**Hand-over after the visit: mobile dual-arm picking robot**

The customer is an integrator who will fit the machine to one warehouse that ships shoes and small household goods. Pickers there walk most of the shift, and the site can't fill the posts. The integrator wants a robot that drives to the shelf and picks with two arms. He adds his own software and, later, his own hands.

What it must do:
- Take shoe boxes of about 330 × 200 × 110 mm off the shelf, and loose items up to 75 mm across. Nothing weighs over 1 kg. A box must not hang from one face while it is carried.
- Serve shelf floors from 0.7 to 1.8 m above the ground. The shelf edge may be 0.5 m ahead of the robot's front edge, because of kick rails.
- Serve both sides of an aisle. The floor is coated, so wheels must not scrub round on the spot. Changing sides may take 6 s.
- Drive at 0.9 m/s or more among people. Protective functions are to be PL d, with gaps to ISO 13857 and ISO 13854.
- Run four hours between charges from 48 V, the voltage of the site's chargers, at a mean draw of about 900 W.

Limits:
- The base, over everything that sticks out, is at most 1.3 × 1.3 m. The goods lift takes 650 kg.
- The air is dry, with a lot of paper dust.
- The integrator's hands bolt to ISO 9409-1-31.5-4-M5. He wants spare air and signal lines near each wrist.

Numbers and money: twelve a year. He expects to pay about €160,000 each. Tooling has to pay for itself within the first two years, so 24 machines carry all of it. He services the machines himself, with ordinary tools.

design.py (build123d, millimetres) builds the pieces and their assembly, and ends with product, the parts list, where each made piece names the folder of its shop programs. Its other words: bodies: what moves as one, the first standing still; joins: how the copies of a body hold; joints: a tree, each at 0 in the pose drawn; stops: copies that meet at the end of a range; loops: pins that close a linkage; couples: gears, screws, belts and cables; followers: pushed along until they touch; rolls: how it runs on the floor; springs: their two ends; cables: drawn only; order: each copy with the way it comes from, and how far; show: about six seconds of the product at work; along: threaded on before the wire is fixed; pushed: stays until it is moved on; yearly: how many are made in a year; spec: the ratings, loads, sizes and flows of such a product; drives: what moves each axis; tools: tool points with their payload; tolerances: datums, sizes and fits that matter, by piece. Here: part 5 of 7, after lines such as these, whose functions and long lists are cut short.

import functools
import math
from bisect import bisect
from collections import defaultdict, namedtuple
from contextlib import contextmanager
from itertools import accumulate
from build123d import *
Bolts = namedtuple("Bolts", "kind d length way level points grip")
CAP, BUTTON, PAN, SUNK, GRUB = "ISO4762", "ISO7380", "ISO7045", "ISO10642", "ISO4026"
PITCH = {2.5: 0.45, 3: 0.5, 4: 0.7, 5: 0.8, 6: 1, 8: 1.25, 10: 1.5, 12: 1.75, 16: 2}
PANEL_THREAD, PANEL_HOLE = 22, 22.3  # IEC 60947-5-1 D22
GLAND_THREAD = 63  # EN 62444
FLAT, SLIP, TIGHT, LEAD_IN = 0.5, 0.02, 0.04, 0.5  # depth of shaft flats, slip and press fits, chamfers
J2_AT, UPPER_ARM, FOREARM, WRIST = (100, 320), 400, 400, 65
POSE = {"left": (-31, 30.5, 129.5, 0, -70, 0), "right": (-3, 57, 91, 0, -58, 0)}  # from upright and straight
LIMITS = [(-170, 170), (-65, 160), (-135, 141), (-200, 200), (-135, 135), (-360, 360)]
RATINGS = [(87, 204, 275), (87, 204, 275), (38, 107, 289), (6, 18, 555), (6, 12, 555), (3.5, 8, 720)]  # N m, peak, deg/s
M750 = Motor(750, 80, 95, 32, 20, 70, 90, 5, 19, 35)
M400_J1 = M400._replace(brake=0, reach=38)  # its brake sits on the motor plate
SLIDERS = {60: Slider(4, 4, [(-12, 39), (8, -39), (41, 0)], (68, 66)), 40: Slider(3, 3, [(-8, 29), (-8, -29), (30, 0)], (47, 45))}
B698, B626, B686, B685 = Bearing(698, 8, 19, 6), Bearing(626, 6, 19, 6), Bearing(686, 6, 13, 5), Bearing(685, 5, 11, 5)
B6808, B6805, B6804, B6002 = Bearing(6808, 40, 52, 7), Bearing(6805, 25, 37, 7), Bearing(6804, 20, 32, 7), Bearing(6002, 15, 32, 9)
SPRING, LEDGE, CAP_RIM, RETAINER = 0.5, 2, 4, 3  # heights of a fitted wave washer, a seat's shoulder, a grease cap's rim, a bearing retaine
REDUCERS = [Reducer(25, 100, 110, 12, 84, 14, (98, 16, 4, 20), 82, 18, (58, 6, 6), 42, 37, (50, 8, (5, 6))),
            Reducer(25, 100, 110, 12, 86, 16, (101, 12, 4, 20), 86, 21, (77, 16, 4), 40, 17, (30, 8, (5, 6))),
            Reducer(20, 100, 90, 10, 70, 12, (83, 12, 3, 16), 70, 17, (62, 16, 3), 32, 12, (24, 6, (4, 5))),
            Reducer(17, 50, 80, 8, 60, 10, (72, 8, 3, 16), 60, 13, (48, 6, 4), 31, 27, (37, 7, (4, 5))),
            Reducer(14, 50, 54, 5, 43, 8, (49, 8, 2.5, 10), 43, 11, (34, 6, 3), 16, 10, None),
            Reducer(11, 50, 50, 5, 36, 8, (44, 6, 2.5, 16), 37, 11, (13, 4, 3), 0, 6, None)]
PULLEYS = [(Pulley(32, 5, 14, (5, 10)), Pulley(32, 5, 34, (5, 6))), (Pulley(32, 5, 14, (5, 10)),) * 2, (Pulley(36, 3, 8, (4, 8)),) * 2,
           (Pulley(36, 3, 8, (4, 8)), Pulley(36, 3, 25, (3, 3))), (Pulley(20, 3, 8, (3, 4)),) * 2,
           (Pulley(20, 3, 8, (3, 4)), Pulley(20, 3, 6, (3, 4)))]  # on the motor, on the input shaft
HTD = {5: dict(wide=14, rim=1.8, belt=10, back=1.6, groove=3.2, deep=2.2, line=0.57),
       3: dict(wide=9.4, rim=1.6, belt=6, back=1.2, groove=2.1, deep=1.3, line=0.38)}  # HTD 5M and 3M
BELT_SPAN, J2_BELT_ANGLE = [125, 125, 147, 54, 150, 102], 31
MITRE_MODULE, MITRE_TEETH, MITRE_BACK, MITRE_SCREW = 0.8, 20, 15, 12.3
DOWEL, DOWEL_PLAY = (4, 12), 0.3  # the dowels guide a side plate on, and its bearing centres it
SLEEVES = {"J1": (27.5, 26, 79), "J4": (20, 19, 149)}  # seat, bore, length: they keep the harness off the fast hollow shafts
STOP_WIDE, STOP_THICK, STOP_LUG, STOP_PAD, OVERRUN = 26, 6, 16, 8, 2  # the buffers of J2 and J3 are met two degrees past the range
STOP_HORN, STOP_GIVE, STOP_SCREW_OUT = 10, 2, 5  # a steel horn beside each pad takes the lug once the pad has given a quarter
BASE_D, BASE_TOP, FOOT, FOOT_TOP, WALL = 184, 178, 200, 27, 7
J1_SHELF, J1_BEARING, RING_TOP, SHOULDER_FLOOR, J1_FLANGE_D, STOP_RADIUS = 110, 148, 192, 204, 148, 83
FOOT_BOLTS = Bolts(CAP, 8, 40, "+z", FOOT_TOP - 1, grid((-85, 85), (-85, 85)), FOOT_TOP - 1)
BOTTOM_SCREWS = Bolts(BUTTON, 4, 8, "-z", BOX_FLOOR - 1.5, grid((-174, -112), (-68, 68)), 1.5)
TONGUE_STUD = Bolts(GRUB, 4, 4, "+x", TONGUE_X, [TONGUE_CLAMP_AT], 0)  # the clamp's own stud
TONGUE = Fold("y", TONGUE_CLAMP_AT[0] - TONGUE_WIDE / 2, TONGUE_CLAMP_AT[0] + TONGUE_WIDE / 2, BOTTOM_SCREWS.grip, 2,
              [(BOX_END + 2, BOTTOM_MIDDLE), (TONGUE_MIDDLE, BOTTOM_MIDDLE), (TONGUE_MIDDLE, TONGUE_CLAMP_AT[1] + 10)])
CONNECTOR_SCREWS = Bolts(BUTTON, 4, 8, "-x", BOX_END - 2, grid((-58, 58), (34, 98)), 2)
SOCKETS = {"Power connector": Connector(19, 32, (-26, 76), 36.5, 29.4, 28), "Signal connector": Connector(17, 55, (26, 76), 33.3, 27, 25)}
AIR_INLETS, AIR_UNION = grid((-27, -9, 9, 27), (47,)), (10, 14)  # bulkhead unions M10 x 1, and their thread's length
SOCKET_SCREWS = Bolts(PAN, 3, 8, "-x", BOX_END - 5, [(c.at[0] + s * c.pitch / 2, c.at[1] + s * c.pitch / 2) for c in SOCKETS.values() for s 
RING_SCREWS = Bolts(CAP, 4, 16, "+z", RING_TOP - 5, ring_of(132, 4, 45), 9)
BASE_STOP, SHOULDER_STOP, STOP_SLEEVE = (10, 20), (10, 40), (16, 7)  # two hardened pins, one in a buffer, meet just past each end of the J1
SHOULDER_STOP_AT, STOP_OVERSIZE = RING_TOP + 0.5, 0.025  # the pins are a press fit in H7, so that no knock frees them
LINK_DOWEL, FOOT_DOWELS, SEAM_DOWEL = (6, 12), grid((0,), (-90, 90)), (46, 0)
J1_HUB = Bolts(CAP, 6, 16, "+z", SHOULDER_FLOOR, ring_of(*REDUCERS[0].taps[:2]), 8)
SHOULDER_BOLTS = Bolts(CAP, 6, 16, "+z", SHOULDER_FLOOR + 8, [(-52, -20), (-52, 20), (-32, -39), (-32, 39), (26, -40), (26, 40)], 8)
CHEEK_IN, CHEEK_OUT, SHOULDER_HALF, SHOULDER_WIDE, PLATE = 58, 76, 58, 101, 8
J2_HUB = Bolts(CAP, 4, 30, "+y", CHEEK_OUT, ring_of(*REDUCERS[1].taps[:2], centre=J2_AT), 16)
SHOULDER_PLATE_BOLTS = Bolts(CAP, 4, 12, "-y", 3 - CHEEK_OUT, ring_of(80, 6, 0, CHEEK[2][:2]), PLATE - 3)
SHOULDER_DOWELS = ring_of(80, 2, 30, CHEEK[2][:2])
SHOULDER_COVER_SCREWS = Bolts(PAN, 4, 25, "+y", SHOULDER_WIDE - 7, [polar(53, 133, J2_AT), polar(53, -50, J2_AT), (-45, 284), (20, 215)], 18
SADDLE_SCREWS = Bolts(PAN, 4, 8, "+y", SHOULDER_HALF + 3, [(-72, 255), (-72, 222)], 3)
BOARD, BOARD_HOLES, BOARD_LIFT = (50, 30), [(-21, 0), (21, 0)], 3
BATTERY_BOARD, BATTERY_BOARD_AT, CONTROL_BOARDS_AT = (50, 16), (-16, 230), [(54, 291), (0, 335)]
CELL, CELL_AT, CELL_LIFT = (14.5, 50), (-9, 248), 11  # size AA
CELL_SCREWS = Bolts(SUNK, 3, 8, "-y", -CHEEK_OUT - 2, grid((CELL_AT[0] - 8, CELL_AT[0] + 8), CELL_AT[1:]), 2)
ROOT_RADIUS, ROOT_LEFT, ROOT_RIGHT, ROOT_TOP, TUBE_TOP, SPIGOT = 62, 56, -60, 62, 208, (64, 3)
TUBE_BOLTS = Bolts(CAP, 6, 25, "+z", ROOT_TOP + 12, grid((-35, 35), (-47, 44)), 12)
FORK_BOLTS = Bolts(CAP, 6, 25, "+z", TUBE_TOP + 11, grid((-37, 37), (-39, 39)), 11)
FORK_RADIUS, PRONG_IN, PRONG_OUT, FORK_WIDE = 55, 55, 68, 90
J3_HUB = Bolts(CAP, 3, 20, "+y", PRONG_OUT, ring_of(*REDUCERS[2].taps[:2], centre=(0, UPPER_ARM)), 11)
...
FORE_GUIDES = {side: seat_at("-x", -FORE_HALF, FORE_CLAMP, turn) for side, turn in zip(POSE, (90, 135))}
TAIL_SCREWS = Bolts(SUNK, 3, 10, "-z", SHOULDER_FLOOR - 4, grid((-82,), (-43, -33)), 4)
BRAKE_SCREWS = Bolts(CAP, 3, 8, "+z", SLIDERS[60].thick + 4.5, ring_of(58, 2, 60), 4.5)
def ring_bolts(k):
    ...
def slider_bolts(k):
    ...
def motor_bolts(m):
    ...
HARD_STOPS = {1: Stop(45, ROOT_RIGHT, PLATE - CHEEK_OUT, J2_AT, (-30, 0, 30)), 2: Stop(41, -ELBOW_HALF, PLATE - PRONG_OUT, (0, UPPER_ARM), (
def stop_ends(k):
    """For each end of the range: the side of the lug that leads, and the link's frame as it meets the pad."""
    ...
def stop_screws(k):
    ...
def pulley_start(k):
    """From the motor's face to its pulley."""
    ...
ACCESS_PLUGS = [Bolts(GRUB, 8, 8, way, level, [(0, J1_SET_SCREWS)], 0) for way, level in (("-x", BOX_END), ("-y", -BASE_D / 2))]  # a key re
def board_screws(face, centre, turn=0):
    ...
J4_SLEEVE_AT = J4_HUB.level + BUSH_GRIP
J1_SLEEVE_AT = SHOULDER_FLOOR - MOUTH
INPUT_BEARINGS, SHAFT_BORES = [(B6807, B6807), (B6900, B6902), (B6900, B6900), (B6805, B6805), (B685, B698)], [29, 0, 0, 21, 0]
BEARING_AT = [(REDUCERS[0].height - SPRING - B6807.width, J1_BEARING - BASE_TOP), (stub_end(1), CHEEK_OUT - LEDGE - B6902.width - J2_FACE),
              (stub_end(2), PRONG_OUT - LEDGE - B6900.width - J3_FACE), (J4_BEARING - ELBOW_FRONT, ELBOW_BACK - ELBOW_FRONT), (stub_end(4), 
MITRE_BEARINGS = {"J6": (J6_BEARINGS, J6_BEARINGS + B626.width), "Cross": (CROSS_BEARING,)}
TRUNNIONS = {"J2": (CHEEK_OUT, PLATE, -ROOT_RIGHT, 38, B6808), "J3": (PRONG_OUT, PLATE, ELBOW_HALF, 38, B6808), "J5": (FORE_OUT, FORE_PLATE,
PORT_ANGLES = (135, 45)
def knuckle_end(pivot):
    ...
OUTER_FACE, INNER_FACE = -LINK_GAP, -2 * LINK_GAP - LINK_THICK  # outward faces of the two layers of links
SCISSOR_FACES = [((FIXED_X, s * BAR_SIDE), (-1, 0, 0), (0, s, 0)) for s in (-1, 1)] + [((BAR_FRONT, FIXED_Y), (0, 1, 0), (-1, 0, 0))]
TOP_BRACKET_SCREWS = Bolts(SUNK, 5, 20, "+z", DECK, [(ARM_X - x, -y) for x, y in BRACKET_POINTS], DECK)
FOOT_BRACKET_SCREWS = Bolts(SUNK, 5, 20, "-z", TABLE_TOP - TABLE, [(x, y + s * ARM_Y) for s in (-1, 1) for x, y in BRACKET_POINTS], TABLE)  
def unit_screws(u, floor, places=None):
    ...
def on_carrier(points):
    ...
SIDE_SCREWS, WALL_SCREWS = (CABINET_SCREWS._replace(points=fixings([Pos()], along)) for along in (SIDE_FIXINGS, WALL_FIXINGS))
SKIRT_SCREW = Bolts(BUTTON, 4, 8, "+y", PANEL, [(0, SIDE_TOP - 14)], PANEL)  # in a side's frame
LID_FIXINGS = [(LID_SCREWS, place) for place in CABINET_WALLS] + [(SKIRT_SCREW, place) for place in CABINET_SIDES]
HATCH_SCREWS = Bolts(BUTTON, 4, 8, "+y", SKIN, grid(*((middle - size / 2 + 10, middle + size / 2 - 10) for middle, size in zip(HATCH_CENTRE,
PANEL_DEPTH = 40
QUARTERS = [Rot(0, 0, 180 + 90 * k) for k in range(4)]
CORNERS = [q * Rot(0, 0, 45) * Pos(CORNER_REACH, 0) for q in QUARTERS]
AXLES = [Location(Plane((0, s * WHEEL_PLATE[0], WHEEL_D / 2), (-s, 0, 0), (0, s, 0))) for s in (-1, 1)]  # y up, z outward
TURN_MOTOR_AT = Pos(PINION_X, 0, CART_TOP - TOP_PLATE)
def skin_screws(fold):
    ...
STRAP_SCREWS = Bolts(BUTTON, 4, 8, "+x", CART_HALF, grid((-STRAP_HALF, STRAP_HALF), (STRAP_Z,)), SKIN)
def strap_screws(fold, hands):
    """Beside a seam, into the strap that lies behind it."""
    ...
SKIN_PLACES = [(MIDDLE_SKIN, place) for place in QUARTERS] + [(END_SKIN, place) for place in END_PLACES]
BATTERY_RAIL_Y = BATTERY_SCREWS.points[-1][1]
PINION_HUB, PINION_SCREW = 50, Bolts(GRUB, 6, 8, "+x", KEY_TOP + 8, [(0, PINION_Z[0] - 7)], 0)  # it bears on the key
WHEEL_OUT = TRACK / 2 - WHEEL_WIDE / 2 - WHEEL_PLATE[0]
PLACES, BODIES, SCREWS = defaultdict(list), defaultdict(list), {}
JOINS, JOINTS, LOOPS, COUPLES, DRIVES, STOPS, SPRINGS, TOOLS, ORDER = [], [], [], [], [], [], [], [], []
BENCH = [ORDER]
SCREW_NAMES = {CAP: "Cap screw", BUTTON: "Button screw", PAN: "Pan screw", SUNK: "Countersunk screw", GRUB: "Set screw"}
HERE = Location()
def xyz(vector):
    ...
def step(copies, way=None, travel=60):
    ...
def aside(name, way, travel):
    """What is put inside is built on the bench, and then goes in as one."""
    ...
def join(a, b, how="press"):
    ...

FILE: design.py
class Link(namedtuple("Link", "body frame")):
    """A frame on one of the product's bodies."""

    def at(self, place):
        return Link(self.body, self.frame * place)

    def on(self, body):
        return Link(body, self.frame)

    def way(self, name):
        return direction(self.frame, toward(name))

    def point(self, *p):
        return xyz((self.frame * Pos(*p)).position)

    def copy(self, name, place=HERE):
        PLACES[name].append(self.frame * place)
        BODIES[self.body].append(f"{name}-{len(PLACES[name])}")
        return BODIES[self.body][-1]

    def put(self, name, way="+z", travel=60, place=HERE):
        step([copy := self.copy(name, place)], self.way(way), travel)
        return copy

    def bring(self, copies, *moves):
        """Puts copies in by several moves, listed from their place outward."""
        BENCH[-1].append({"put": copies, "path": [xyz(direction(self.frame, Vector(move))) for move in moves]})

    def screws(self, b, travel=None, then=None, lock="thread lock"):
        """then gives the further moves of a screw that has no straight way in. All but the pan heads, which hold plastics, are locked."""
        SCREWS[name := f"{SCREW_NAMES[b.kind]} M{b.d}x{b.length}" + ("" if b.kind == PAN else f", {lock}")] = b[:3]
        copies, travel = [self.copy(name, seat_at(b.way, b.level, p)) for p in b.points], travel or b.length + 2
        if then:
            for copy, p in zip(copies, b.points):
                self.bring([copy], toward(b.way) * travel, *then(*p))
        else:
            step(copies, self.way(b.way), travel)

    def dowels(self, dowel, level, points, into, way="+z", kind="Dowel"):
        """Their middles lie at level. Locating dowels are m6 in H7, and drawn at the nominal size"""
        pins = [self.copy("{} {}x{}".format(kind, *dowel), seat_at(way, level, p) * Pos(0, 0, -dowel[1] / 2)) for p in points]
        step(pins, self.way(way), dowel[1] + 2)
        JOINS.extend([pin, into, "press"] for pin in pins)
        return pins

    def diamond_pin(self, dowel, level, point, into, turn=0):
        """It clocks a piece that a dowel or a pilot centres, whatever their distance."""
        join(self.put("Diamond pin {}x{}".format(*dowel), travel=dowel[1] + 2, place=seat_at("+z", level - dowel[1] / 2, point, turn)), into, "glue")  # with retaining compound

    def clinch_nuts(self, b, thick, sheet):
        nuts = [self.copy(f"Clinch nut M{b.d}", seat_at(b.way, b.level, p) * Pos(0, 0, -b.grip - thick) * Rot(180, 0, 0)) for p in b.points]
        step(nuts, -self.way(b.way), 10)
        JOINS.extend([nut, sheet, "press"] for nut in nuts)

    def bulkhead(self, name, d, thick, travel=20):
        """A fitting that stands on the frame, with its nut behind a sheet."""
        self.put(name, travel=travel)
        self.put(f"Thin nut M{d}", "-z", travel, Pos(0, 0, -thick) * Rot(180, 0, 0))

    def set_screws(self, screw, shaft, z, ways=("+x", "+y"), travel=25):
        for way in ways:
            self.screws(Bolts(GRUB, *screw, way, shaft / 2 - FLAT + screw[1], [(0, z)], 0), travel)

    def joint(self, name, parent, way="+z", kind="hinge", **more):
        JOINTS.append({"name": name, "type": kind, "on": parent.body, "moves": self.body, "at": self.point(0, 0, 0), "axis": xyz(self.way(way)), **more})
        return name


def bearing(b, housing, shaft_body, way="+z", travel=30, shaft=None, seat=None):
    """A ball bearing that stands on the housing's frame, pressed onto its shaft or into its seat. Gives its inner ring."""
    outer, inner = housing.copy(f"Bearing {b.number} outer ring"), housing.on(shaft_body).copy(f"Bearing {b.number} inner ring")
    step([outer, inner], housing.way(way), travel)
    JOINS.extend([ring, mate, "press"] for ring, mate in ((inner, shaft), (outer, seat)) if mate)
    return inner


def motor_parts(m, case, rotor_body, leads=0):
    stator, rotor, encoder = (f"J1 {name.lower()}" if m is M400_J1 else f"{name} {m.watts} W" for name in ("Motor stator", "Motor rotor", "Encoder"))
    parts = [case.copy(stator), case.on(rotor_body).copy(rotor), case.copy(encoder, Pos(0, 0, -m.length - m.brake) * Rot(0, 0, leads))]
    return parts + ([case.copy(f"Brake {m.watts} W", Pos(0, 0, -m.length))] if m.brake else [])


def pulley_name(p):
    return f"Pulley {p.teeth}T {p.pitch}M bore {p.bore}"


def earth(link, screw):
    link.put("Earth lug", place=Pos(*screw.points[0], screw.level - screw.grip))
    link.screws(screw)


def home_switch(link, target, under):
    """It is screwed through a plate until it stands HOME_GAP short of its target, and locked from behind."""
    link.put("Home switch", "-z", 20, Pos(0, 0, target - HOME_GAP))
    link.put(f"Thin nut M{HOME_SWITCH[0]}", "-z", 30, seat_at("-z", under))


def lay_swing(cart, side):
    """The sprung plate that carries a wheel's gear motor, in the axle's frame."""
    swing, post = cart.on(f"{side} swing"), cart.at(seat_at("+y", 0, SPRING_AT))
    foot = post.put("Spring post")
    cart.screws(POST_SCREW)
    with aside(f"{side} wheel plate", cart.way("+y"), 300):
        plate = swing.put("Wheel plate")
        join(seat := swing.put("Spring seat"), plate, "weld")
        join(swing.put("Pivot pin", "-z", place=Pos(*PIVOT)), plate, "weld")
        with aside(f"{side} pivot block", cart.way("-z"), 80):
            block = cart.put("Pivot block")
            for way, level in (("+z", BLOCK_FACE), ("-z", BLOCK_FACE - PIVOT_BLOCK[1])):
                join(cart.at(seat_at(way, level, PIVOT)).put("Pivot bush", travel=25), block)
        swing.put("Axle washer", "-z", 10, Pos(*PIVOT, PIVOT_SCREW.level))
        swing.at(Pos(*PIVOT)).screws(PIVOT_SCREW)
    cart.screws(PIVOT_BOLTS)
    post.put("Spring rod", travel=20, place=Pos(0, 0, POST_TOP + SPRING_ROD[1] - SPRING_ROD[2]))
    spring = post.put("Wheel spring", travel=180, place=Pos(0, 0, SPRING_SEAT[1]))
    cap = post.put("Spring cap", travel=160)
    post.put("Spring nut", travel=60, place=Pos(0, 0, SPRING_TOP + SPRING_CAP))
    swing.at(Pos(*PIVOT, BLOCK_FACE - BUSH_LONG / 2)).joint(swing.body, cart, range=[-SWING, SWING])  # the wheel rises on a bump, and sinks into a hollow
    SPRINGS.append({"copy": spring, "from": [swing.body, post.point(0, 0, SPRING_SEAT[1])], "to": [cart.body, post.point(0, 0, SPRING_TOP)]})
    STOPS.extend({"joint": swing.body, "at": at, "between": [seat, stop]} for at, stop in ((SWING, foot), (-SWING, cap)))
    return swing


def lay_cart():
    cart = Link("cart", HERE)
    floor = cart.put("Floor plate")
    for place in QUARTERS:
        join(cart.put("Sill", place=place), floor, "weld")
    for y in (-BATTERY_RAIL_Y, BATTERY_RAIL_Y):
        join(cart.put("Battery rail", place=Pos(0, y)), floor, "weld")
    for p in CASTORS:
        join(cart.put("Castor bridge", place=Pos(*p)), floor, "weld")
    for y in (-BEAM_Y, BEAM_Y):
        posts = [cart.put("Post", place=Pos(x, y)) for x in POST_X]
        beam = cart.put("Beam", place=Pos(0, y))
        JOINS.extend([post, other, "weld"] for post in posts for other in (floor, beam))
    for k, p in enumerate(CASTORS, 1):
        plate, fork = cart.at(Pos(*p)), Link(f"castor {k}", Pos(*p))
        wheel = Link(f"castor wheel {k}", Pos(*p) * seat_at("+y", 0, (TRAIL, CASTOR_D / 2)))
        step([plate.copy("Castor plate"), fork.copy("Castor fork"), wheel.copy("Castor wheel")], cart.way("-z"), CASTOR_HIGH)
        plate.screws(CASTOR_BOLTS)
        fork.at(Pos(0, 0, CASTOR_HIGH - 14)).joint(f"castor swivel {k}", cart)
        wheel.joint(wheel.body, fork)
    for side, place in zip(POSE, AXLES):
        axle = lay_swing(cart.at(place), side)
        wheel = axle.on(f"{side} wheel")
        cart.bring(motor := [axle.copy("Wheel gear motor"), wheel.copy("Wheel motor shaft")], axle.way("-z") * 220, (0, 0, 300))
        axle.screws(GEAR_MOTOR_BOLTS)
        cart.bring([wheel.copy("Drive wheel", Pos(0, 0, WHEEL_OUT))], axle.way("+z") * 34, (0, 0, 350))
        wheel.put("Axle washer", travel=10, place=Pos(0, 0, WHEEL_OUT + WHEEL_HUB))
        wheel.at(Pos(0, 0, WHEEL_OUT)).screws(AXLE_SCREW)
        wheel.joint(wheel.body, axle, "+z" if side == "left" else "-z")
        DRIVES.append({"joint": wheel.body, "by": motor, "rated": 32, "peak": 95, "speed": 575, "brake": True})
    join(cart.put("Floor grommet", place=Pos(*BUMPER_WAY, FLOOR[1])), floor, "snap")
    for name, unit, level in (("Battery", BATTERY, BATTERY_FLOOR), *((name, unit, FLOOR[1]) for name, unit in CART_UNITS.items())):
        cart.put(name, travel=300, place=Pos(*unit.at[0], level))
        cart.screws(unit_screws(unit, level))
    earth(cart, FLOOR_EARTH)
    table, pinion = Link("table", HERE), Link("pinion", Pos(PINION_X, 0) * Rot(0, 0, 180 / PINION_TEETH))
    with aside("cart top", cart.way("+z"), 260):
        top = cart.put("Top plate")
        step(motor := [cart.copy("Turntable gear motor", TURN_MOTOR_AT), pinion.copy("Turntable motor shaft", Pos(0, 0, CART_TOP - TOP_PLATE))], cart.way("-z"))
        cart.at(TURN_MOTOR_AT).screws(GEAR_MOTOR_BOLTS)
        step(rings := [cart.copy("Slewing inner ring"), table.copy("Slewing gear ring")], cart.way("+z"))
        cart.screws(SLEW_INNER_BOLTS)
        step([cart.copy("Slip ring stator"), table.copy("Slip ring rotor")], cart.way("+z"), SLIP_RING[1] + 50)
        cart.screws(SLIP_RING_BOLTS)
        gear = pinion.put("Turntable pinion")
        pinion.screws(PINION_SCREW, 12)
        cart.put("Pinion guard")
        cart.screws(GUARD_SCREWS)
        cart.dowels(LONG_DOWEL, CART_TOP - TOP_PLATE + LONG_DOWEL[1] / 2, SLEW_DOWELS, rings[0])
        dog = Link("stop dog", Pos(*DOG_AT, CART_TOP + PIN_PLAY))
        lever = dog.put("Stop dog")
        for s, p in zip((-1, 1), DOG_BUFFERS):
            STOPS.append({"joint": dog.body, "at": s * DOG_SWING, "between": [lever, cart.put("Dog buffer", place=Pos(*p, CART_TOP))]})
        for p in (DOG_AT, *DOG_BUFFERS):
            join(cart.put("Dog pin", place=Pos(*p, CART_TOP)), top)
        dog.at(Pos(0, 0, DOG_THICK / 2)).joint(dog.body, cart, range=[-DOG_SWING, DOG_SWING])
        home_switch(cart.at(Pos(*STRIKER_AT)), STRIKER_FOOT, CART_TOP - TOP_PLATE)
        cart.put("Battery stop", "-z", place=seat_at("-z", CART_TOP - TOP_PLATE, BATTERY_STOP_AT))
        cart.put("Laser scanner", "-z", place=QUARTERS[0])
        cart.at(QUARTERS[0]).screws(SCANNER_SCREWS)
        cart.put("Guard ring")
        cart.screws(GUARD_RING_SCREWS)
    cart.screws(TOP_SCREWS)
    table.at(Pos(0, 0, CART_TOP + 22)).joint("turntable", cart, range=[-180, 180])
    pinion.at(Pos(0, 0, CART_TOP - 30)).joint("pinion", cart)
    COUPLES.append({"follows": "pinion", "drive": "turntable", "ratio": -SLEW_TEETH / PINION_TEETH, "between": [gear, rings[1]]})
    DRIVES.append({"joint": "turntable", "by": motor, "rated": 270, "peak": 800, "speed": 45, "brake": True})
    for k, corner in enumerate(map(cart.at, CORNERS), 1):
        with aside(f"corner {k}", corner.way("+x"), 80):
            corner.clinch_nuts(CORNER_SCREWS, SKIN, corner.put("Corner panel"))
            corner.put("Safety scanner", "+x")
            corner.screws(SAFETY_SCANNER_SCREWS)
        corner.screws(CORNER_SCREWS)
    for k, (fold, place) in enumerate(SKIN_PLACES):
        if k == 2:
            with aside("service panel", cart.way("+x"), 60):
                cart.put("Service panel")
                for name, p in SERVICE_UNITS.items():
                    cart.at(seat_at("+x", CART_HALF, p)).bulkhead(name, PANEL_THREAD, SKIN, PANEL_DEPTH + 2)
        else:
            cart.at(place).put(("End panel", "Mirrored end panel")[k % 2] if fold is END_SKIN else "Middle panel" if k else "Scanner panel", "+x")
        for screws in skin_screws(fold):
            cart.at(place).screws(screws)
        for s, way in ((-1, "-y"), (1, "+y")) if fold is MIDDLE_SKIN else ():
            seam = cart.at(place * Pos(0, s * SEAM))
            with aside(f"seam strap {len(PLACES['Seam strap']) + 1}", seam.way(way), 40):
                seam.clinch_nuts(STRAP_SCREWS, SKIN, seam.put("Seam strap"))
        cart.at(place).screws(strap_screws(fold, (-1, 1) if fold is MIDDLE_SKIN else ((-1) ** k,)))
    rails = []
    for side in map(cart.at, QUARTERS):
        rails.append(side.put("Bumper rail", "+x"))
        side.screws(BUMPER_SCREWS, 30)
    bumper = cart.put("Bumper", "-z")
    JOINS.extend([bumper, rail, "glue"] for rail in rails)
    return cart, table


def deck_level(side):
    return TABLE_TOP + 2 * PIVOT_DROP + STAGES * RISE[side]


SIDE_Y, HANDS_APART = {"left": -1, "right": 1}, {"left J1": -POSE["left"][0]}  # loaded, the lifts run together; one runs alone only with the hands empty and apart

def lay_column(table):
    lifts = {side: Link(f"{side} deck", Pos(0, 0, deck_level(side))) for side in POSE}
    spindles = {side: Link(f"{side} lift screw", Pos(SCREW_AT[0], s * SCREW_AT[1])) for side, s in SIDE_Y.items()}
    with aside("column", table.way("+z"), 80):
        table.put("Motor shelf")
        for k, (side, spindle) in enumerate(spindles.items(), 1):
            step(motor := motor_parts(M750, spindle.on("table").at(Pos(0, 0, SHELVES[0])), spindle.body), table.way("-z"))
            table.screws(handed(LIFT_MOTOR_BOLTS, SIDE_Y[side]))
            coupling = spindle.put("Shaft coupling", place=Pos(0, 0, SHELVES[0] + M750.reach))
            JOINS.extend([coupling, shaft, "clamp"] for shaft in (motor[1], f"Ball screw-{k}"))
            DRIVES.append({"joint": f"{side} lift", "by": motor[:2], "rated": 1350, "peak": 4000, "speed": 400, "brake": True})
        with aside("bearing shelf", table.way("+z"), 60):
            table.put("Bearing shelf")
            for side, spindle in spindles.items():
                step([spindle.on("table").copy("Screw support"), spindle.copy("Screw support rings")], table.way("+z"))
                table.screws(handed(SUPPORT_BOLTS, SIDE_Y[side]))
                with aside(f"{side} screw and nut", table.way("+z"), 70):
                    step([screw := spindle.copy("Ball screw"), lifts[side].copy("Ball nut", spindle.frame)])
                    bearing(B6002, spindle.on("table").at(Pos(0, 0, SHELVES[2])), spindle.body, shaft=screw)  # the screw's foot stands on the anvil
                    lifts[side].put("Nut bracket", travel=600, place=turned_over(SIDE_Y[side], NUT_BRACKET))
                    lifts[side].screws(handed(NUT_BOLTS, SIDE_Y[side]))
                spindle.put("Screw lock nut", "-z", 30)
        for k, (side, spindle) in enumerate(spindles.items(), 1):
            stroke = [STAGES * (rise - RISE[side]) for rise in RISE_LIMITS]
            lifts[side].at(Pos(RAIL_X, SIDE_Y[side] * (COLUMN_HALF + 10), -BLOCK_DROPS[0])).joint(f"{side} lift", table, kind="slide", range=stroke, after=HANDS_APART)
            spindle.at(Pos(0, 0, SHELVES[1])).joint(spindle.body, table)
            COUPLES.append({"follows": spindle.body, "drive": f"{side} lift", "ratio": -360 / SCREW_LEAD, "between": [f"Ball screw-{k}", f"Ball nut-{k}"], "unit": True})
        with aside("top shelf", table.way("+z"), 60):
            top = table.put("Top shelf")
            for k, (side, spindle) in enumerate(spindles.items(), 1):
                join(buffer := spindle.on("table").put("Top buffer", "-z", place=Pos(0, 0, SHELVES[2] - TOP_BUFFER)), top, "glue")
                STOPS.append({"joint": f"{side} lift", "at": STAGES * (RISE_LIMITS[1] - RISE[side]), "between": [f"Nut bracket-{k}", buffer]})
        for side, s in SIDE_Y.items():
            way, facing = "+y" if s > 0 else "-y", Pos(RAIL_X, 0) * Rot(0, 0, 90 - 90 * s) * Pos(-RAIL_X, 0)
            wall = table.put(f"Column side {side}", "-x", 130)
            table.screws(handed(SHELF_BOLTS, s))
            table.dowels(SHELF_DOWEL, s * (COLUMN_HALF - SHELF_DOWEL[1] / 2), SHELF_DOWELS, wall, way)
            step([table.copy("Rail", facing)], table.way(way))
            table.screws(handed(RAIL_BOLTS, s))
            for drop in BLOCK_DROPS[::-1]:
                lifts[side].put("Rail block", travel=800, place=Pos(0, 0, -drop) * facing)
        table.put("Column cover", "-x", 140)
        table.screws(COLUMN_COVER_SCREWS)
        table.screws(COLUMN_TOP_SCREWS)
        table.put("Column back cover", "+x")
        table.screws(BACK_COVER_SCREWS)
        table.put("Switch holder", "+x")
        table.screws(HOLDER_SCREWS)
        for p in LIFT_SWITCHES:
            home_switch(table.at(seat_at("-x", 0, p)), -NUT_BRACKET_BACK, -HOLDER_SCREWS.level)
    table.screws(COLUMN_BOLTS)


DECK_LIMITS = [TABLE_TOP + 2 * PIVOT_DROP + STAGES * rise for rise in RISE_LIMITS]
TOP_BUFFER = SHELVES[2] - DECK_LIMITS[1] - NUT_BRACKET
TOP_BUFFER_RING = (50, B6002.od + 2)  # across, bore: it passes over the screw's top bearing


def turned_over(hand, thick):
    """The place of a plate, drawn from z = 0 for the right side, on either side."""
    return HERE if hand > 0 else Pos(0, 0, thick) * Rot(180, 0, 0)


def lay_scissors(table, side):
    """Three scissors of five stages; between the stages they share their pins with a frame."""
    rise, y0 = RISE[side], SIDE_Y[side] * ARM_Y
    span, slope = math.sqrt(LINK**2 - rise**2), math.degrees(math.asin(rise / LINK))
    levels = ["table", *(f"{side} frame {k}" for k in range(1, STAGES)), f"{side} deck"]
    faces = [Location(Plane((x, y0 + y, TABLE_TOP + PIVOT_DROP), along, out)) for (x, y), along, out in SCISSOR_FACES]
    body = lambda f, layer, k: f"{side} scissor {'abc'[f]} {layer} {k + 1}"
    links = {}
    for k in range(STAGES + 1):
        here = [Link(levels[k], Pos(0, 0, k * rise) * face) for face in faces]
        for f, face in enumerate(here if k < STAGES else []):
            up = face.way("+y").Z
            centre = face.at(Pos(span / 2, up * rise / 2))
            for layer, z, lean in (("inner", INNER_FACE, up), ("outer", OUTER_FACE, -up)):
                links[f, layer, k] = centre.on(body(f, layer, k)).copy(f"{layer.title()} link", Pos(0, 0, z) * Rot(0, 0, lean * slope))
                step([links[f, layer, k]], table.way("+z"))
            join(centre.on(body(f, "inner", k)).put("Centre pin", travel=16), links[f, "inner", k])
            face.at(Pos(0, 0, INNER_FACE - LINK_THICK / 2)).on(body(f, "inner", k)).joint(body(f, "inner", k), face)
            centre.at(Pos(0, 0, -LINK_THICK / 2)).on(body(f, "outer", k)).joint(body(f, "outer", k), face.on(body(f, "inner", k)))
        if 0 < k < STAGES:
            for f, face in enumerate(here):
                join(face.on(body(f, "inner", k - 1)).put("Sliding pin", travel=20, place=Pos(span, 0)), links[f, "inner", k - 1])
            carriers = [face.put(name) for face, name in zip(here, ("Side bar", "Side bar", "Front bar"))]
            step([here[2].copy("Rear bar", Pos(0, 0, BAR_FRONT - BAR_REAR - BAR_THICK))], table.way("+z"))
            for end in (face.at(end) for face in here[:2] for end in BAR_ENDS):
                end.put("Corner cap", "+x")
                for screws in (CORNER_BOLTS, *CAP_SCREWS):
                    end.screws(screws)
        else:
            upright = [Pos(0, 0, BAR_THICK / 2) * Rot(0 if (face.way("+y").Z > 0) == bool(k) else 180, 0, 0) for face in here]
            carriers = [face.copy("Lug", place) for face, place in zip(here, upright)]
            step(carriers + [face.copy("Slotted guide", place) for face, place in zip(here, upright)], table.way("+z"), 120)
        for f, face in enumerate(here):
            join(face.put("Fixed pin", "-z", 28), carriers[f])
            holder = (f, "inner", k - 1) if k else (f, "outer", 0)
            slider, axis = face.on(body(*holder)).at(Pos(span, 0)), xyz(face.way("+z"))
            if k in (0, STAGES):
                join(slider.put(*(("Top roller pin", "+z") if k else ("Foot roller pin", "-z")), 28), links[holder])
            LOOPS.append({"between": [levels[k], slider.body], "type": "slot", "at": slider.point(0, 0, 2), "axis": axis, "along": xyz(face.way("+x"))})
            if k:
                LOOPS.append({"between": [body(f, "outer", k - 1), levels[k]], "at": face.point(0, 0, -LINK_THICK / 2), "axis": axis})
            if 0 < k < STAGES:
                if f == 0:
                    LOOPS.pop()
                    face.at(Pos(0, 0, -LINK_THICK / 2)).joint(levels[k], face.on(body(f, "outer", k - 1)))
                    JOINTS.insert(-6, JOINTS.pop())
                LOOPS.append({"between": [body(f, "outer", k), slider.body], "at": slider.point(0, 0, -LINK_THICK / 2), "axis": axis})


def lay_carriage(side):
    s, lift = SIDE_Y[side], Link(f"{side} deck", Pos(0, 0, deck_level(side)))
    way = "+y" if s > 0 else "-y"
    with aside(f"{side} carriage", lift.way(way), 60):
        lift.put("Carriage plate", place=Pos(0, (s - 1) * CARRIAGE_Y))
        lift.put("Gusset", way, place=Pos(RAIL_X, 0) * Rot(0, 0, 90 - 90 * s) * Pos(-RAIL_X, 0))
        lift.screws(handed(GUSSET_SCREWS, s))
    lift.screws(handed(BLOCK_BOLTS, s))
    with aside(f"{side} carrier", lift.way("+x"), 330):
        carrier = lift.put("Carrier", place=turned_over(s, -CARRIER))
        step([lift.copy("Cable clamp", seat_at("-z", -CARRIER, (x, s * y))) for x, y in CARRIER_CLAMPS], lift.way("-z"), 10)
    for screws in (CARRIER_BOLTS, *NUT_BRACKET_BOLTS):
        lift.screws(handed(screws, s))
    bracket, (centring, clocking) = f"Nut bracket-{len(PLACES['Carrier'])}", on_carrier(FOOT_DOWELS)
    for dowel, top, points, into in ((CARRIER_DOWEL, 0, CARRIER_DOWELS, carrier), (LONG_DOWEL, NUT_BRACKET, NUT_BRACKET_DOWELS, bracket), (LINK_DOWEL, LINK_DOWEL[1] / 2, [centring], carrier)):
        lift.dowels(dowel, top - dowel[1] / 2, [(x, s * y) for x, y in points], into)
    lift.diamond_pin(LINK_DOWEL, 0, (clocking[0], s * clocking[1]), carrier)


def lay_cabinet(table):
    for k, (name, (screws, place)) in enumerate(zip(("Cabinet front", "Cabinet back", "Cabinet side", "Cabinet hatch side"), LID_FIXINGS), 1):
        wall = table.at(place)
        with aside(f"cabinet wall {k}", *((wall.way("+z"), 700) if name == "Cabinet front" else (wall.way("+y"), 60))):
            wall.clinch_nuts(screws, PANEL, sheet := wall.put(name))
            if name == "Cabinet front":
                join(wall.at(seat_at("+y", 0, GROMMET_AT)).put("Grommet", travel=8), sheet, "snap")
                for p in GLANDS:
                    wall.at(seat_at("+y", 0, p)).bulkhead("Cable gland", GLAND_THREAD, PANEL)
            if name == "Cabinet back":
                wall.put("Fan", "-y")
                wall.screws(FAN_SCREWS)
            if name == "Cabinet hatch side":
                wall.clinch_nuts(HATCH_SCREWS, PANEL, sheet)
                wall.put("Hatch", "+y")
                wall.screws(HATCH_SCREWS)
        wall.screws(SIDE_SCREWS if screws is SKIRT_SCREW else WALL_SCREWS)
    earth(table, TABLE_EARTH)
    for name, unit in UNITS.items():
        for p in unit.at:
            table.put(name, travel=700, place=Pos(*p, TABLE_TOP))
        table.screws(unit_screws(unit, TABLE_TOP), 700)
    for button, p in BACK_BUTTONS.items():
        table.at(CABINET_WALLS[1] * seat_at("+y", 0, p)).bulkhead(button, PANEL_THREAD, PANEL, PANEL_DEPTH + 2)
    with aside("cabinet top", table.way("+z"), 120):
        table.put("Cabinet lid")
        step([table.copy("Lid handle", Pos(*p, CABINET_TOP + PANEL)) for p in HANDLES], table.way("+z"))
        table.screws(HANDLE_SCREWS)
        table.at(Pos(*STOP_BUTTON, CABINET_TOP + PANEL)).bulkhead("Emergency stop button", PANEL_THREAD, PANEL, PANEL_DEPTH + 2)
    for screws, place in LID_FIXINGS:
        table.at(place).screws(screws)


def arm_links(side):
    q = POSE[side]
    moves = [Pos(ARM_X, SIDE_Y[side] * ARM_Y, deck_level(side)) * Rot(0, 0, 180), Rot(0, 0, q[0]), Pos(J2_AT[0], 0, J2_AT[1]) * Rot(0, q[1], 0),
             Pos(0, 0, UPPER_ARM) * Rot(0, q[2], 0), Rot(0, 0, q[3]), Pos(0, 0, FOREARM) * Rot(0, q[4], 0), Rot(0, 0, q[5])]
    names = ("deck", "shoulder", "upper arm", "elbow", "forearm", "wrist", "flange")
    return [Link(f"{side} {name}", frame) for name, frame in zip(names, accumulate(moves, lambda a, b: a * b))]


ARMS = {side: arm_links(side) for side in POSE}

def lay_arm(side):
    links = base, shoulder, upper, elbow, fore, wrist, flange = ARMS[side]
    rings, hubs = [base, upper, elbow, elbow, wrist, wrist], [shoulder, shoulder, upper, fore, fore, flange]
    motors, inputs = [base, shoulder, upper, elbow, fore, fore], [f"{side} J{k} input" for k in range(1, 7)]
    for k, z in enumerate((BASE_TOP + 6, 0, 0, ELBOW_FRONT + 4, 0, J6_FACE + 2)):
        links[k + 1].at(Pos(0, 0, z)).joint(f"{side} J{k + 1}", links[k], "+z" if z else "+y", range=[limit - POSE[side][k] for limit in LIMITS[k]])

    def reducer(k, rod=None):
        r, seat, name = REDUCERS[k], rings[k].at(REDUCER_AT[k]), f"J{k + 1}"
        shaft = seat.on(inputs[k])
        with aside(f"{side} {name} reducer", seat.way("+z"), 130 if k == 3 else 60):
            unit = [shaft.copy(f"{name} wave generator"), seat.copy(f"{name} reducer ring"),
                    seat.on(hubs[k].body).copy(f"{name} reducer hub", Rot(0, 0, POSE[side][k] * (1 if k in (0, 3, 5) else -1)))]
            step(unit)
            if k < 5:
                rod = shaft.put(f"{name} input shaft", travel=140)
            if r.collar:
                shaft.set_screws(r.collar[2], r.seat, -r.depth - r.collar[1] / 2)
            else:
                join(rod, unit[0], "glue")  # on its flat, with retaining compound
            for b, z in list(zip(INPUT_BEARINGS[k], BEARING_AT[k]))[:1 if k == 3 else 2] if k < 5 else ():
                bearing(b, seat.on((hubs if z > 0 else rings)[k].body).at(Pos(0, 0, z)), inputs[k], "+z" if z > 0 else "-z", 110, shaft=rod)
            if k < 3:
                seat.put(f"{name} O-ring", "-z", 60, Pos(0, 0, 0.6))
        if k == 5:
            seat.put("Nose ring")
        seat.screws(ring_bolts(k))
        shaft.joint(inputs[k], wrist if k == 5 else motors[k])
        ratio, output = (-r.ratio, unit[2]) if hubs[k] is links[k + 1] else (r.ratio + 1, unit[1])  # the flexspline drives the link, or the circular spline does
        COUPLES.append({"follows": inputs[k], "drive": f"{side} {name}", "ratio": ratio, "between": [unit[0], output], "unit": True})

    def grease_cap(k, casting):
        seat = rings[k].at(REDUCER_AT[k])
        join(seat.put(f"J{k + 1} grease cap"), casting, "glue")  # the retaining compound seals it
        seat.put("Wave washer", place=Pos(0, 0, BEARING_AT[k][0] - SPRING))

    def mitre_shaft(which, housing, body):
        shaft, seats = housing.on(body), MITRE_BEARINGS[which]
        with aside(f"{side} {which} shaft", housing.way("+z"), 60):
            rod = shaft.put(f"{which} shaft")
            for z in seats:
                bearing(B626, housing.at(Pos(0, 0, z)), body, travel=50, shaft=rod)
            shaft.put("Mitre gear", "-z")
            shaft.set_screws((3, 3), B626.bore, MITRE_SCREW, ("+x",))
        housing.put("Bearing retainer", travel=40, place=Pos(0, 0, seats[-1] + B626.width))
        return rod

    def pulley(wheel, p, way, travel=30):
        h = HTD[p.pitch]
        copy = wheel.put(pulley_name(p), way, travel)
        wheel.set_screws(p.screw, p.bore, (h["wide"] + h["rim"]) / 2, travel=5 * p.pitch)
        return copy

    def motor(k):
        m, seat, rotor = MOTORS[k], motors[k].at(MOTOR_AT[k]), f"{side} J{k + 1} rotor"
        with aside(f"{side} J{k + 1} motor unit", seat.way("+z" if k else "-z"), 150):
            step(parts := motor_parts(m, seat, rotor, LEAD_SIDES[k]))
            seat.put(f"Motor plate {m.frame}")
            seat.screws(motor_bolts(m))
            if k == 0:
                step(brake := [link.copy(name, Pos(0, 0, SLIDERS[60].thick)) for link, name in ((seat, "J1 brake"), (seat.on(rotor), "J1 brake disc"))], seat.way("+z"))
                join(brake[1], parts[1], "glue")  # on its flats, with retaining compound
                seat.screws(BRAKE_SCREWS)
            driver = pulley(seat.on(rotor).at(Pos(0, 0, pulley_start(k))), PULLEYS[k][0], "+z")
        if k == 0:
            step([seat.copy("Washer M4", Pos(*p, -0.8)) for p in SLIDERS[60].feet], seat.way("-z"), 10)
        seat.screws(slider_bolts(k))
        seat.on(rotor).joint(rotor, seat)
        DRIVES.append({"joint": f"{side} J{k + 1}", "by": parts[:2], **dict(zip(("rated", "peak", "speed"), RATINGS[k])), "brake": True, **({"with": f"{side} J5"} if k == 5 else {})})
        return driver

    def belt_drive(k, driven_body):
        """The two pulleys have their rims on opposite sides, and so guide the belt between them."""
        seat, h, rotor = motors[k].at(MOTOR_AT[k] * Pos(0, 0, pulley_start(k))), HTD[PULLEYS[k][0].pitch], f"{side} J{k + 1} rotor"
        shaft = PLACES["Cross shaft" if k == 5 else f"J{k + 1} input shaft"][-1]
        across = direction(shaft, Vector(0, 1, 0) if direction(shaft, Vector(0, 0, 1)).dot(seat.way("+z")) > 0 else Vector(1, 0, 0))
        wheel = Link(driven_body, Location(Plane(seat.point(BELT_SPAN[k], 0, h["wide"]), across, seat.way("-z"))))
        if k:
            driver, band, driven = motor(k), seat.put(f"J{k + 1} belt", travel=h["wide"]), pulley(wheel, PULLEYS[k][1], "-z")
        else:
            driven, band, driver = pulley(wheel, PULLEYS[k][1], "+z", 160), seat.put("J1 belt", "-z", h["wide"]), motor(k)
        COUPLES.append({"follows": rotor, "drive": driven_body, "between": [driver, driven], "belt": band})

    def side_plate(k, name, centre, casting, seat, bolts, dowels):
        link, inner, which = links[k], links[k + 1], f"J{k + 1}"
        out, thick, face, _, b = TRUNNIONS[which]
        bearing(b, inner.at(seat_at("-y", b.width - face)), link.body, travel=45, seat=seat)
        link.dowels(DOWEL, thick - out, dowels, casting, "-y")
        with aside(f"{side} {name}", link.way("-y"), 45):
            plate = link.put(name)
            join(trunnion := link.at(seat_at("-y", 0, centre)).put(f"{which} trunnion", "-z"), plate)
            if k in HARD_STOPS:
                block, s = link.put(f"{which} stop block", "+y"), HARD_STOPS[k]
                link.screws(stop_screws(k))
                for hand, frame in stop_ends(k):
                    join(link.put("Stop pad", "+y", place=frame * seat_at("+y", s.plate, (hand * (STOP_LUG + STOP_PAD) / 2, s.radius - STOP_HORN / 2 - 1))), block, "glue")
        link.screws(bolts)
        return trunnion

    def board(link, name, face, centre, turn=0):
        screws = board_screws(face, centre, turn)
        step([link.copy("Board spacer", seat_at("-y", -face, p)) for p in screws.points], link.way("-y"), 20)
        link.put(name, "-y", 20, seat_at("-y", -face - BOARD_LIFT, centre, turn))
        link.screws(screws)

    def covers(link, name, screws):
        for hand, way, word in ((1, "+y", " left"), (-1, "-y", " right")):
            link.put(*((name, way, 40, Rot(0, 0, 90 - 90 * hand)) if link is upper else (name + word, way, 40)))
            link.screws(handed(screws, hand))

    with aside(f"{side} arm", base.way("+z"), 60):
        base.put("Base")
        reducer(0)
        belt_drive(0, inputs[0])
        for screw in ACCESS_PLUGS:
            base.screws(screw)
        with aside(f"{side} bottom cover", base.way("-z"), 80):
            base.clinch_nuts(TONGUE_STUD, TONGUE.thick, base.put("Bottom cover"))
            base.at(TONGUE_CLAMP).put("Harness clamp", travel=6)
        base.screws(BOTTOM_SCREWS)
        with aside(f"{side} connector plate", base.way("-x"), 60):
            base.clinch_nuts(SOCKET_SCREWS, CONNECTOR_SCREWS.grip, base.put("Connector plate"))
            for p in AIR_INLETS:
                base.at(seat_at("-x", CONNECTOR_SCREWS.level, p)).bulkhead("Air inlet", AIR_UNION[0], CONNECTOR_SCREWS.grip)
        base.screws(CONNECTOR_SCREWS)
        for name, c in SOCKETS.items():
            base.put(name, "-x", place=seat_at("-x", CONNECTOR_SCREWS.level, c.at))
        base.screws(SOCKET_SCREWS)
        ring = base.put("Base ring")
        base.screws(RING_SCREWS)
        pins = base.dowels(BASE_STOP, BASE_TOP + BASE_STOP[1] / 2, [(STOP_RADIUS, 0)], ring, kind="Hardened dowel")
        join(base.put("Stop sleeve", place=Pos(STOP_RADIUS, 0, RING_TOP)), pins[0], "glue")
        shoulder.put("J1 wave washer", place=Pos(0, 0, BASE_TOP + REDUCERS[0].height - SPRING))
        with aside(f"{side} J1 output", base.way("+z"), 90):
            join(shoulder.put("J1 flange"), sleeve := shoulder.put("J1 cable sleeve", "-z", 12, Pos(0, 0, J1_SLEEVE_AT)))
        shoulder.screws(J1_HUB)
        shoulder.at(FLANGE_CLAMP).put("Harness clamp", travel=6)
        join(shoulder.put("J1 cable bush", "-z", 130, seat_at("-z", J1_SLEEVE_AT - SLEEVES["J1"][2])), sleeve)
        with aside(f"{side} shoulder casting", base.way("+z"), 30):
            cheek = shoulder.put("Shoulder")
            shoulder.dowels(SHOULDER_STOP, SHOULDER_STOP_AT + SHOULDER_STOP[1] / 2, [(-STOP_RADIUS, 0)], cheek, "-z", "Hardened dowel")
            shoulder.put("Cable bracket", "-z")
            shoulder.screws(TAIL_SCREWS)
            shoulder.at(SHOULDER_CLAMP).put("Cable clamp")
        shoulder.screws(SHOULDER_BOLTS)
        with aside(f"{side} arm root", upper.way("-y"), 70):
            grease_cap(1, root := upper.put("Upper arm root"))
            reducer(1)
        shoulder.screws(J2_HUB)
        belt_drive(1, inputs[1])
        shoulder.bring([shoulder.copy("Shoulder top cover")], (-130, 0, 78))
        for hand in (1, -1):
            shoulder.screws(handed(SADDLE_SCREWS, hand))
        side_plate(1, "Shoulder side plate", J2_AT, cheek, root, SHOULDER_PLATE_BOLTS, SHOULDER_DOWELS)
        clip = shoulder.put("Cell clip", "-y", place=seat_at("-y", -CHEEK_OUT, CELL_AT))
        shoulder.screws(CELL_SCREWS, lock="nylon patch")
        join(shoulder.put("Encoder cell", "-y", place=seat_at("+x", CELL_AT[0] - CELL[1] / 2, (-CHEEK_OUT - CELL_LIFT, CELL_AT[1]))), clip, "snap")
        board(shoulder, "Battery board", CHEEK_OUT, BATTERY_BOARD_AT)
        board(shoulder, "Control board", CHEEK_OUT, CONTROL_BOARDS_AT[0], 120)
        covers(shoulder, "Shoulder cover", SHOULDER_COVER_SCREWS)
        upper.dowels(LINK_DOWEL, ROOT_TOP, [SEAM_DOWEL], root)
        tube = upper.put("Upper arm tube")
        upper.screws(TUBE_BOLTS, then=lambda x, y: [(0, 2 * y, 0)])
        upper.dowels(LINK_DOWEL, TUBE_TOP, [SEAM_DOWEL], tube)
        fork = upper.put("Upper arm fork")
        upper.screws(FORK_BOLTS)
        with aside(f"{side} elbow unit", upper.way("-y"), 70):
            grease_cap(2, housing := elbow.put("Elbow housing"))
            reducer(2)
            reducer(3)
            rear = elbow.at(seat_at("-z", ELBOW_BACK + B6805.width))
            rear.put("J4 wave washer", place=Pos(0, 0, -SPRING))
            join(bearing(B6805, rear, inputs[3]), BODIES[inputs[3]][1], "glue")
            rear.on(inputs[3]).put("Pulley spacer", place=Pos(0, 0, B6805.width))
            belt_drive(3, inputs[3])
            elbow.put("J4 cable guard", "-z")
            elbow.screws(CABLE_GUARD_SCREWS)
            elbow.screws(EYE_SCREW)
            elbow.put("Head cover", "-z")
            elbow.screws(HEAD_SCREWS)
            elbow.put("Elbow bottom cover", "+x")
            elbow.screws(UNDER_SCREWS)
            elbow.put("Arm lamp", "-x", place=seat_at("-x", ELBOW_TOP, LAMP_AT))
            step([elbow.copy("Cable clamp", seat_at("-x", ELBOW_TOP, p, 90)) for p in ELBOW_CLAMPS], elbow.way("-x"))
        upper.screws(J3_HUB)
        belt_drive(2, inputs[2])
        side_plate(2, "Upper arm side plate", (0, UPPER_ARM), fork, housing, FORK_PLATE_BOLTS, FORK_DOWELS)
        board(upper, "Control board", PRONG_OUT, CONTROL_BOARDS_AT[1])
        covers(upper, "Upper arm cover", ARM_COVER_SCREWS)
        upper.at(FORK_CLAMP).put("Cable clamp", travel=6)
        with aside(f"{side} J4 output", fore.way("+z"), 150):
            join(tube := fore.put("Forearm tube"), sleeve := fore.put("J4 cable sleeve", "-z", 30, Pos(0, 0, J4_SLEEVE_AT)))
            join(fore.put("J4 cable bush", travel=130, place=Pos(0, 0, J4_SLEEVE_AT)), sleeve)
        fore.screws(J4_HUB)
        fore.dowels(SPACER_DOWEL, (FORE_TUBE_END + FORE_HEAD) / 2, SPACER_DOWELS, tube)
        fore.put("Forearm spacer")
        head = fore.put("Forearm head")
        fore.screws(FORE_BOLTS)
        cross = wrist.at(seat_at("-y", 0))
        with aside(f"{side} wrist unit", fore.way("-y"), 50):
            wrist_body = wrist.put("Wrist")
            mitre_shaft("Cross", cross, f"{side} cross shaft")
            reducer(4)
            reducer(5, mitre_shaft("J6", wrist, inputs[5]))
            flange.diamond_pin(J6_DOWEL, J6_FACE + REDUCERS[5].height, J6_DOWEL_AT, BODIES[flange.body][0], 90)
            with aside(f"{side} tool flange", flange.way("+z"), 60):
                face = flange.put("Tool flange")
                flange.dowels((FLANGE_PIN, 10), WRIST, [(FLANGE_CIRCLE / 2, 0)], face)  # pressed on the bench, so that no force reaches the reducer
            flange.screws(J6_HUB)
        cross.on(f"{side} cross shaft").at(Pos(0, 0, 19)).joint(f"{side} cross shaft", wrist)
        gears = [f"Mitre gear-{len(PLACES['Mitre gear']) - k}" for k in (0, 1)]
        COUPLES.append({"follows": f"{side} cross shaft", "drive": inputs[5], "ratio": -1, "between": gears})
        fore.screws(J5_HUB)
        belt_drive(4, inputs[4])
        trunnion = side_plate(4, "Forearm side plate", (0, FOREARM), head, wrist_body, FORE_PLATE_BOLTS, FORE_DOWELS)
        outboard = bearing(B686, fore.at(seat_at("-y", B686.width - FORE_OUT, (0, FOREARM))), f"{side} cross shaft")
        join(outboard.replace("inner", "outer"), trunnion, "glue")  # with retaining compound
        belt_drive(5, f"{side} cross shaft")
        covers(fore, "Forearm cover", FORE_COVER_SCREWS)
        with aside(f"{side} user ports", fore.way("-x"), 30):
            manifold = fore.put("Air manifold")
            step([fore.copy("Air elbow", seat_at("-z", MANIFOLD_TOP - MANIFOLD[0], p)) for p in AIR_PORTS], fore.way("-z"))
            join(fore.put("User port hood", "-x"), manifold, "glue")
            fore.put("User socket", place=Pos(*USER_SOCKET, PORT_HOOD[1][1]))
            step([fore.copy("Tapping screw", Pos(*p, PORT_HOOD[1][1] + 1)) for p in USER_SCREWS], fore.way("+z"))
            step([fore.copy("Air fitting", Pos(*p, MANIFOLD_TOP)) for p in AIR_PORTS], fore.way("+z"))
        fore.screws(PORT_SCREWS)
        fore.put("Cable guide", "-x", place=FORE_GUIDES[side])
        flange.put("Tool adapter")
        flange.screws(ADAPTER_BOLTS)
        (lay_suction_tool if side == "left" else lay_gripper_tool)(flange)
    base.screws(FOOT_BOLTS, 160, then=lambda x, y: [(0, y, 0), (1200, 0, 0)])


def lay_suction_tool(tool):
    tool.diamond_pin(DOWEL, ADAPTER_END, TOOL_PIN_AT, f"Tool adapter-{len(PLACES['Tool adapter'])}", 90 + math.degrees(math.atan2(*TOOL_PIN_AT[::-1])))
    with aside("sensor bracket", tool.way("+z"), 40):
        bracket, under = tool.put("Sensor bracket"), LEFT_CAMERA_SCREWS.level + BRACKET
        for y in (-29, 29):
            join(tool.put("Bracket brace", "+z", 20, Pos(0, y)), bracket, "weld")  # TIG
        for name, p in zip(("Camera", "Camera", "Range sensor"), LEFT_CAMERAS + [(0, LEFT_CAMERAS[0][1])]):
            tool.put(name, "+z", place=Pos(under, *p))
        tool.screws(LEFT_CAMERA_SCREWS)
        tool.put("Vacuum switch", "+y", place=Pos(*SWITCH_SCREW.points[0], ADAPTER_END + BRACKET))
        tool.screws(SWITCH_SCREW)
        tool.put("USB hub", "-y", place=Pos(*USB_HUB_AT["left"], ADAPTER_END + BRACKET))
        tool.screws(USB_HUB_SCREWS["left"])
    tool.put("Tool barrel")
    tool.put("Vacuum body")
    step([tool.copy("Compression limiter", Pos(*p, SUCTION_BOLTS.level - LIMITER[3][1])) for p in SUCTION_BOLTS.points], tool.way("+z"))
    tool.screws(SUCTION_BOLTS, 70, lock="nylon patch")
    for name, angle in zip(("Vacuum tee", "Port plug"), PORT_ANGLES):
        tool.at(Rot(0, 0, angle) * seat_at("+x", TOOL_D / 2, (0, VACUUM_PORT), 90)).put(name, travel=15)
    holder = tool.put("Cup holder")
    join(cup := tool.put("Suction cup"), holder)
    TOOLS.append({"on": cup, "at": tool.point(0, 0, CUP_END), "payload_kg": PAYLOAD})


def lay_gripper_tool(tool):
    with aside("tool bracket", tool.way("+z"), 40):
        tool.put("Tool bracket")
        tool.at(seat_at("-z", ADAPTER_END, PLUG_AT)).bulkhead("Tool plug", 8, BRACKET)
        tool.at(seat_at("+x", RIGHT_CAMERA_SCREWS.level, PAD_AT)).bulkhead("Vacuum pad", 6, BRACKET)
        tool.put("USB hub", place=Pos(*USB_HUB_AT["right"], ADAPTER_END + BRACKET))
        tool.screws(USB_HUB_SCREWS["right"])
    tool.put("Gripper coupling")
    tool.screws(COUPLING_BOLTS)
    unit = [palm := tool.copy("Gripper palm")]
    for name, half in (("A", tool), ("B", tool.at(Rot(0, 0, 180)))):
        inner, outer, finger = (half.on(f"{part} {name}") for part in ("inner knuckle", "outer knuckle", "finger"))
        unit += [inner.copy(f"Inner knuckle {name}"), outer.copy("Outer knuckle"), finger.copy("Finger")]
        inner.at(Pos(0, *INNER_PIVOT)).joint(*(("grip",) if name == "A" else (inner.body,)), tool, "+x", **({"range": [0, GRIP_SHUT]} if name == "A" else {}))
        outer.at(Pos(0, *OUTER_PIVOT)).joint(outer.body, tool, "+x")
        finger.at(Pos(0, *knuckle_end(INNER_PIVOT))).joint(finger.body, inner, "+x")
        LOOPS.append({"between": [finger.body, outer.body], "at": half.point(0, *knuckle_end(OUTER_PIVOT)), "axis": xyz(half.way("+x"))})
    step(unit, tool.way("+z"), 100)
    COUPLES.append({"follows": "inner knuckle B", "drive": "grip", "ratio": 1, "between": [unit[4], unit[1]]})
    DRIVES.append({"joint": "grip", "by": unit[:2], "rated": 18, "peak": 22, "speed": 85, "brake": True})  # no brake, but a self-locking worm
    tool.screws(PALM_BOLTS)
    over = RIGHT_CAMERA_SCREWS.level - BRACKET
    for name, p in zip(("Camera", "Camera", "Depth sensor"), RIGHT_CAMERAS + [(0, RIGHT_CAMERAS[0][1])]):
        tool.put(name, place=Pos(over, *p) * Rot(0, 0, 180))
    tool.screws(RIGHT_CAMERA_SCREWS)
    with aside("tray", tool.way("-x"), 30):
        plate = tool.put("Tray plate")
        step([tool.copy("Tray rib", Pos(0, y)) for y in (-RIB_Y, RIB_Y)], tool.way("+x"))
        tool.screws(TRAY_SCREWS)
        join(tool.put("Perforated tray", "-x"), plate, "weld")
    tool.screws(RIB_SCREWS)
    TOOLS.append({"on": palm, "at": tool.point(0, 0, FINGER_TIP - 20), "payload_kg": PAYLOAD})


def lay_hood(side):
    deck, hand = ARMS[side][0], -SIDE_Y[side]
    join(deck.put("Deck grommet", place=Pos(DECK_WAY[0], hand * DECK_WAY[1], DECK)), f"Deck {side}-1", "snap")
    deck.put("Vacuum valve", place=Pos(VALVE.at[0][0], hand * VALVE.at[0][1], DECK))
    deck.screws(handed(unit_screws(VALVE, DECK), hand))
    with aside(f"{side} hood", deck.way("+x"), 200):
        roof = deck.put(f"Hood roof {side}")
        for name, s in (("outer", hand), ("inner", -hand)):
            join(deck.put(f"Hood {name} side {side}", "+y" if s > 0 else "-y"), roof, "weld")  # TIG
    deck.screws(handed(HOOD_SCREWS, hand))

def lay_robot():
    cart, table = lay_cart()
    with aside("upper body", table.way("+z"), 60):
        plate = table.put("Table")
        table.dowels(LONG_DOWEL, TABLE_TOP - LONG_DOWEL[1] / 2, [SLIP_PIN_AT], plate)
        lay_column(table)
        for k, (side, s) in enumerate(SIDE_Y.items(), 1):
            join(buffer := table.put("Foot buffer", place=Pos(RAIL_X, s * (COLUMN_HALF + BLOCK_HIGH + CARRIER / 2), TABLE_TOP)), plate, "glue")
            STOPS.append({"joint": f"{side} lift", "at": STAGES * (RISE_LIMITS[0] - RISE[side]), "between": [f"Carriage plate-{k}", buffer]})
            with aside(f"{side} scissors", table.way("-x"), 500):
                lay_scissors(table, side)
        table.screws(FOOT_BRACKET_SCREWS)
        table.put("Striker", "-z", place=Pos(*STRIKER_AT))
        table.put("Striker washer", place=Pos(*STRIKER_AT, TABLE_TOP))
        table.screws(STRIKER_SCREW)
    table.screws(SLEW_OUTER_BOLTS)
    for side in POSE:
        lay_carriage(side)
        ARMS[side][0].put(f"Deck {side}")
        ARMS[side][0].screws(DECK_SCREWS)
        ARMS[side][0].screws(TOP_BRACKET_SCREWS)
    lay_cabinet(table)
    for side in ("right", "left"):
        lay_arm(side)
        lay_hood(side)
    ARMS["left"][6].put("Shoe box", "+z", 300, Pos(0, 0, CUP_END) * Rot(0, 0, -BOX_ROLL))
    return cart, table


CART, TURNTABLE = lay_robot()


# ---- The pieces: how each is drawn, and what it is made of or bought as
PIECES = {}
WHITE, BLACK, BRIGHT, STEEL, STAINLESS = "#dfe3e6 paint", "black plastic", "aluminium", "steel", "stainless steel"
CAST, ALU, ALU_SHEET, V2A, MILD, SHAFT = "aluminium A356", "aluminium 6061-T6", "aluminium 5052-H32", "stainless steel 304", "mild steel S235", "steel C45"


def made(material, finish, *names):
    for name in names:
        PIECES[name] = {"folder": name.lower().replace(" ", "_"), "material": material, "finish": finish}


def bought(what, finish, grams, threads=None, **more):
    """One bought article; grams and threads are given for each of its parts."""
    for name, mass in grams.items():
        PIECES[name] = {"bought": what, "finish": finish, "grams": mass, **more, **({"threads": threads[name]} if name in (threads or {}) else {})}


def threads(d, axis, start, end, points=((0, 0),), male=False, pitch=None):
    return [{"male": male, "d": d, "pitch": pitch or PITCH[d], "from": xyz(spot(axis, start, p)), "to": xyz(spot(axis, end, p))} for p in points]


made(CAST, WHITE, "Base", "Shoulder", "Upper arm root", "Upper arm tube", "Upper arm fork", "Elbow housing", "Forearm tube", "Forearm head", "Wrist")
made(ALU, WHITE, "Shoulder side plate", "Upper arm side plate", "Forearm side plate")
made("PA12", WHITE, "Shoulder cover left", "Shoulder cover right", "Shoulder top cover", "Upper arm cover", "Head cover", "Elbow bottom cover", "Forearm cover left", "Forearm cover right", "User port hood")
made("PA12", "dark grey paint", "Pinion guard")
made("PA12", "white plastic", "J4 cable guard")
made(ALU, BRIGHT, "J2 grease cap", "J3 grease cap", "Bearing retainer", "Top shelf", "Gusset", "Bumper rail")
made(ALU, BRIGHT, "Base ring", "Nose ring", "Forearm spacer", "Tool adapter", "Tool barrel", *(pulley_name(p) for pair in PULLEYS for p in pair), "Side bar", "Front bar",
     "Rear bar", "Slotted guide", "Lug", "Deck left", "Deck right", "Carriage plate", "Column side left", "Column side right", "Motor shelf", "Bearing shelf", "Table", "Top plate")
made(ALU_SHEET, "black anodised aluminium", "Tool bracket")
made(ALU, "dark grey anodised aluminium", "Tray rib")
made("aluminium 6063-T6", "black anodised aluminium", "Guard ring")
made("aluminium 7075-T6", BRIGHT, "J1 flange")
made(ALU_SHEET, BRIGHT, "Tray plate", "Perforated tray", "Sensor bracket", "Bracket brace")
made(SHAFT, STEEL, *(f"J{k} input shaft" for k in range(1, 6)), "J6 shaft", "Cross shaft", *(f"{j} trunnion" for j in TRUNNIONS), "Turntable pinion", "Dog pin", "Striker")
made("stainless steel 303", STAINLESS, "Tool flange")
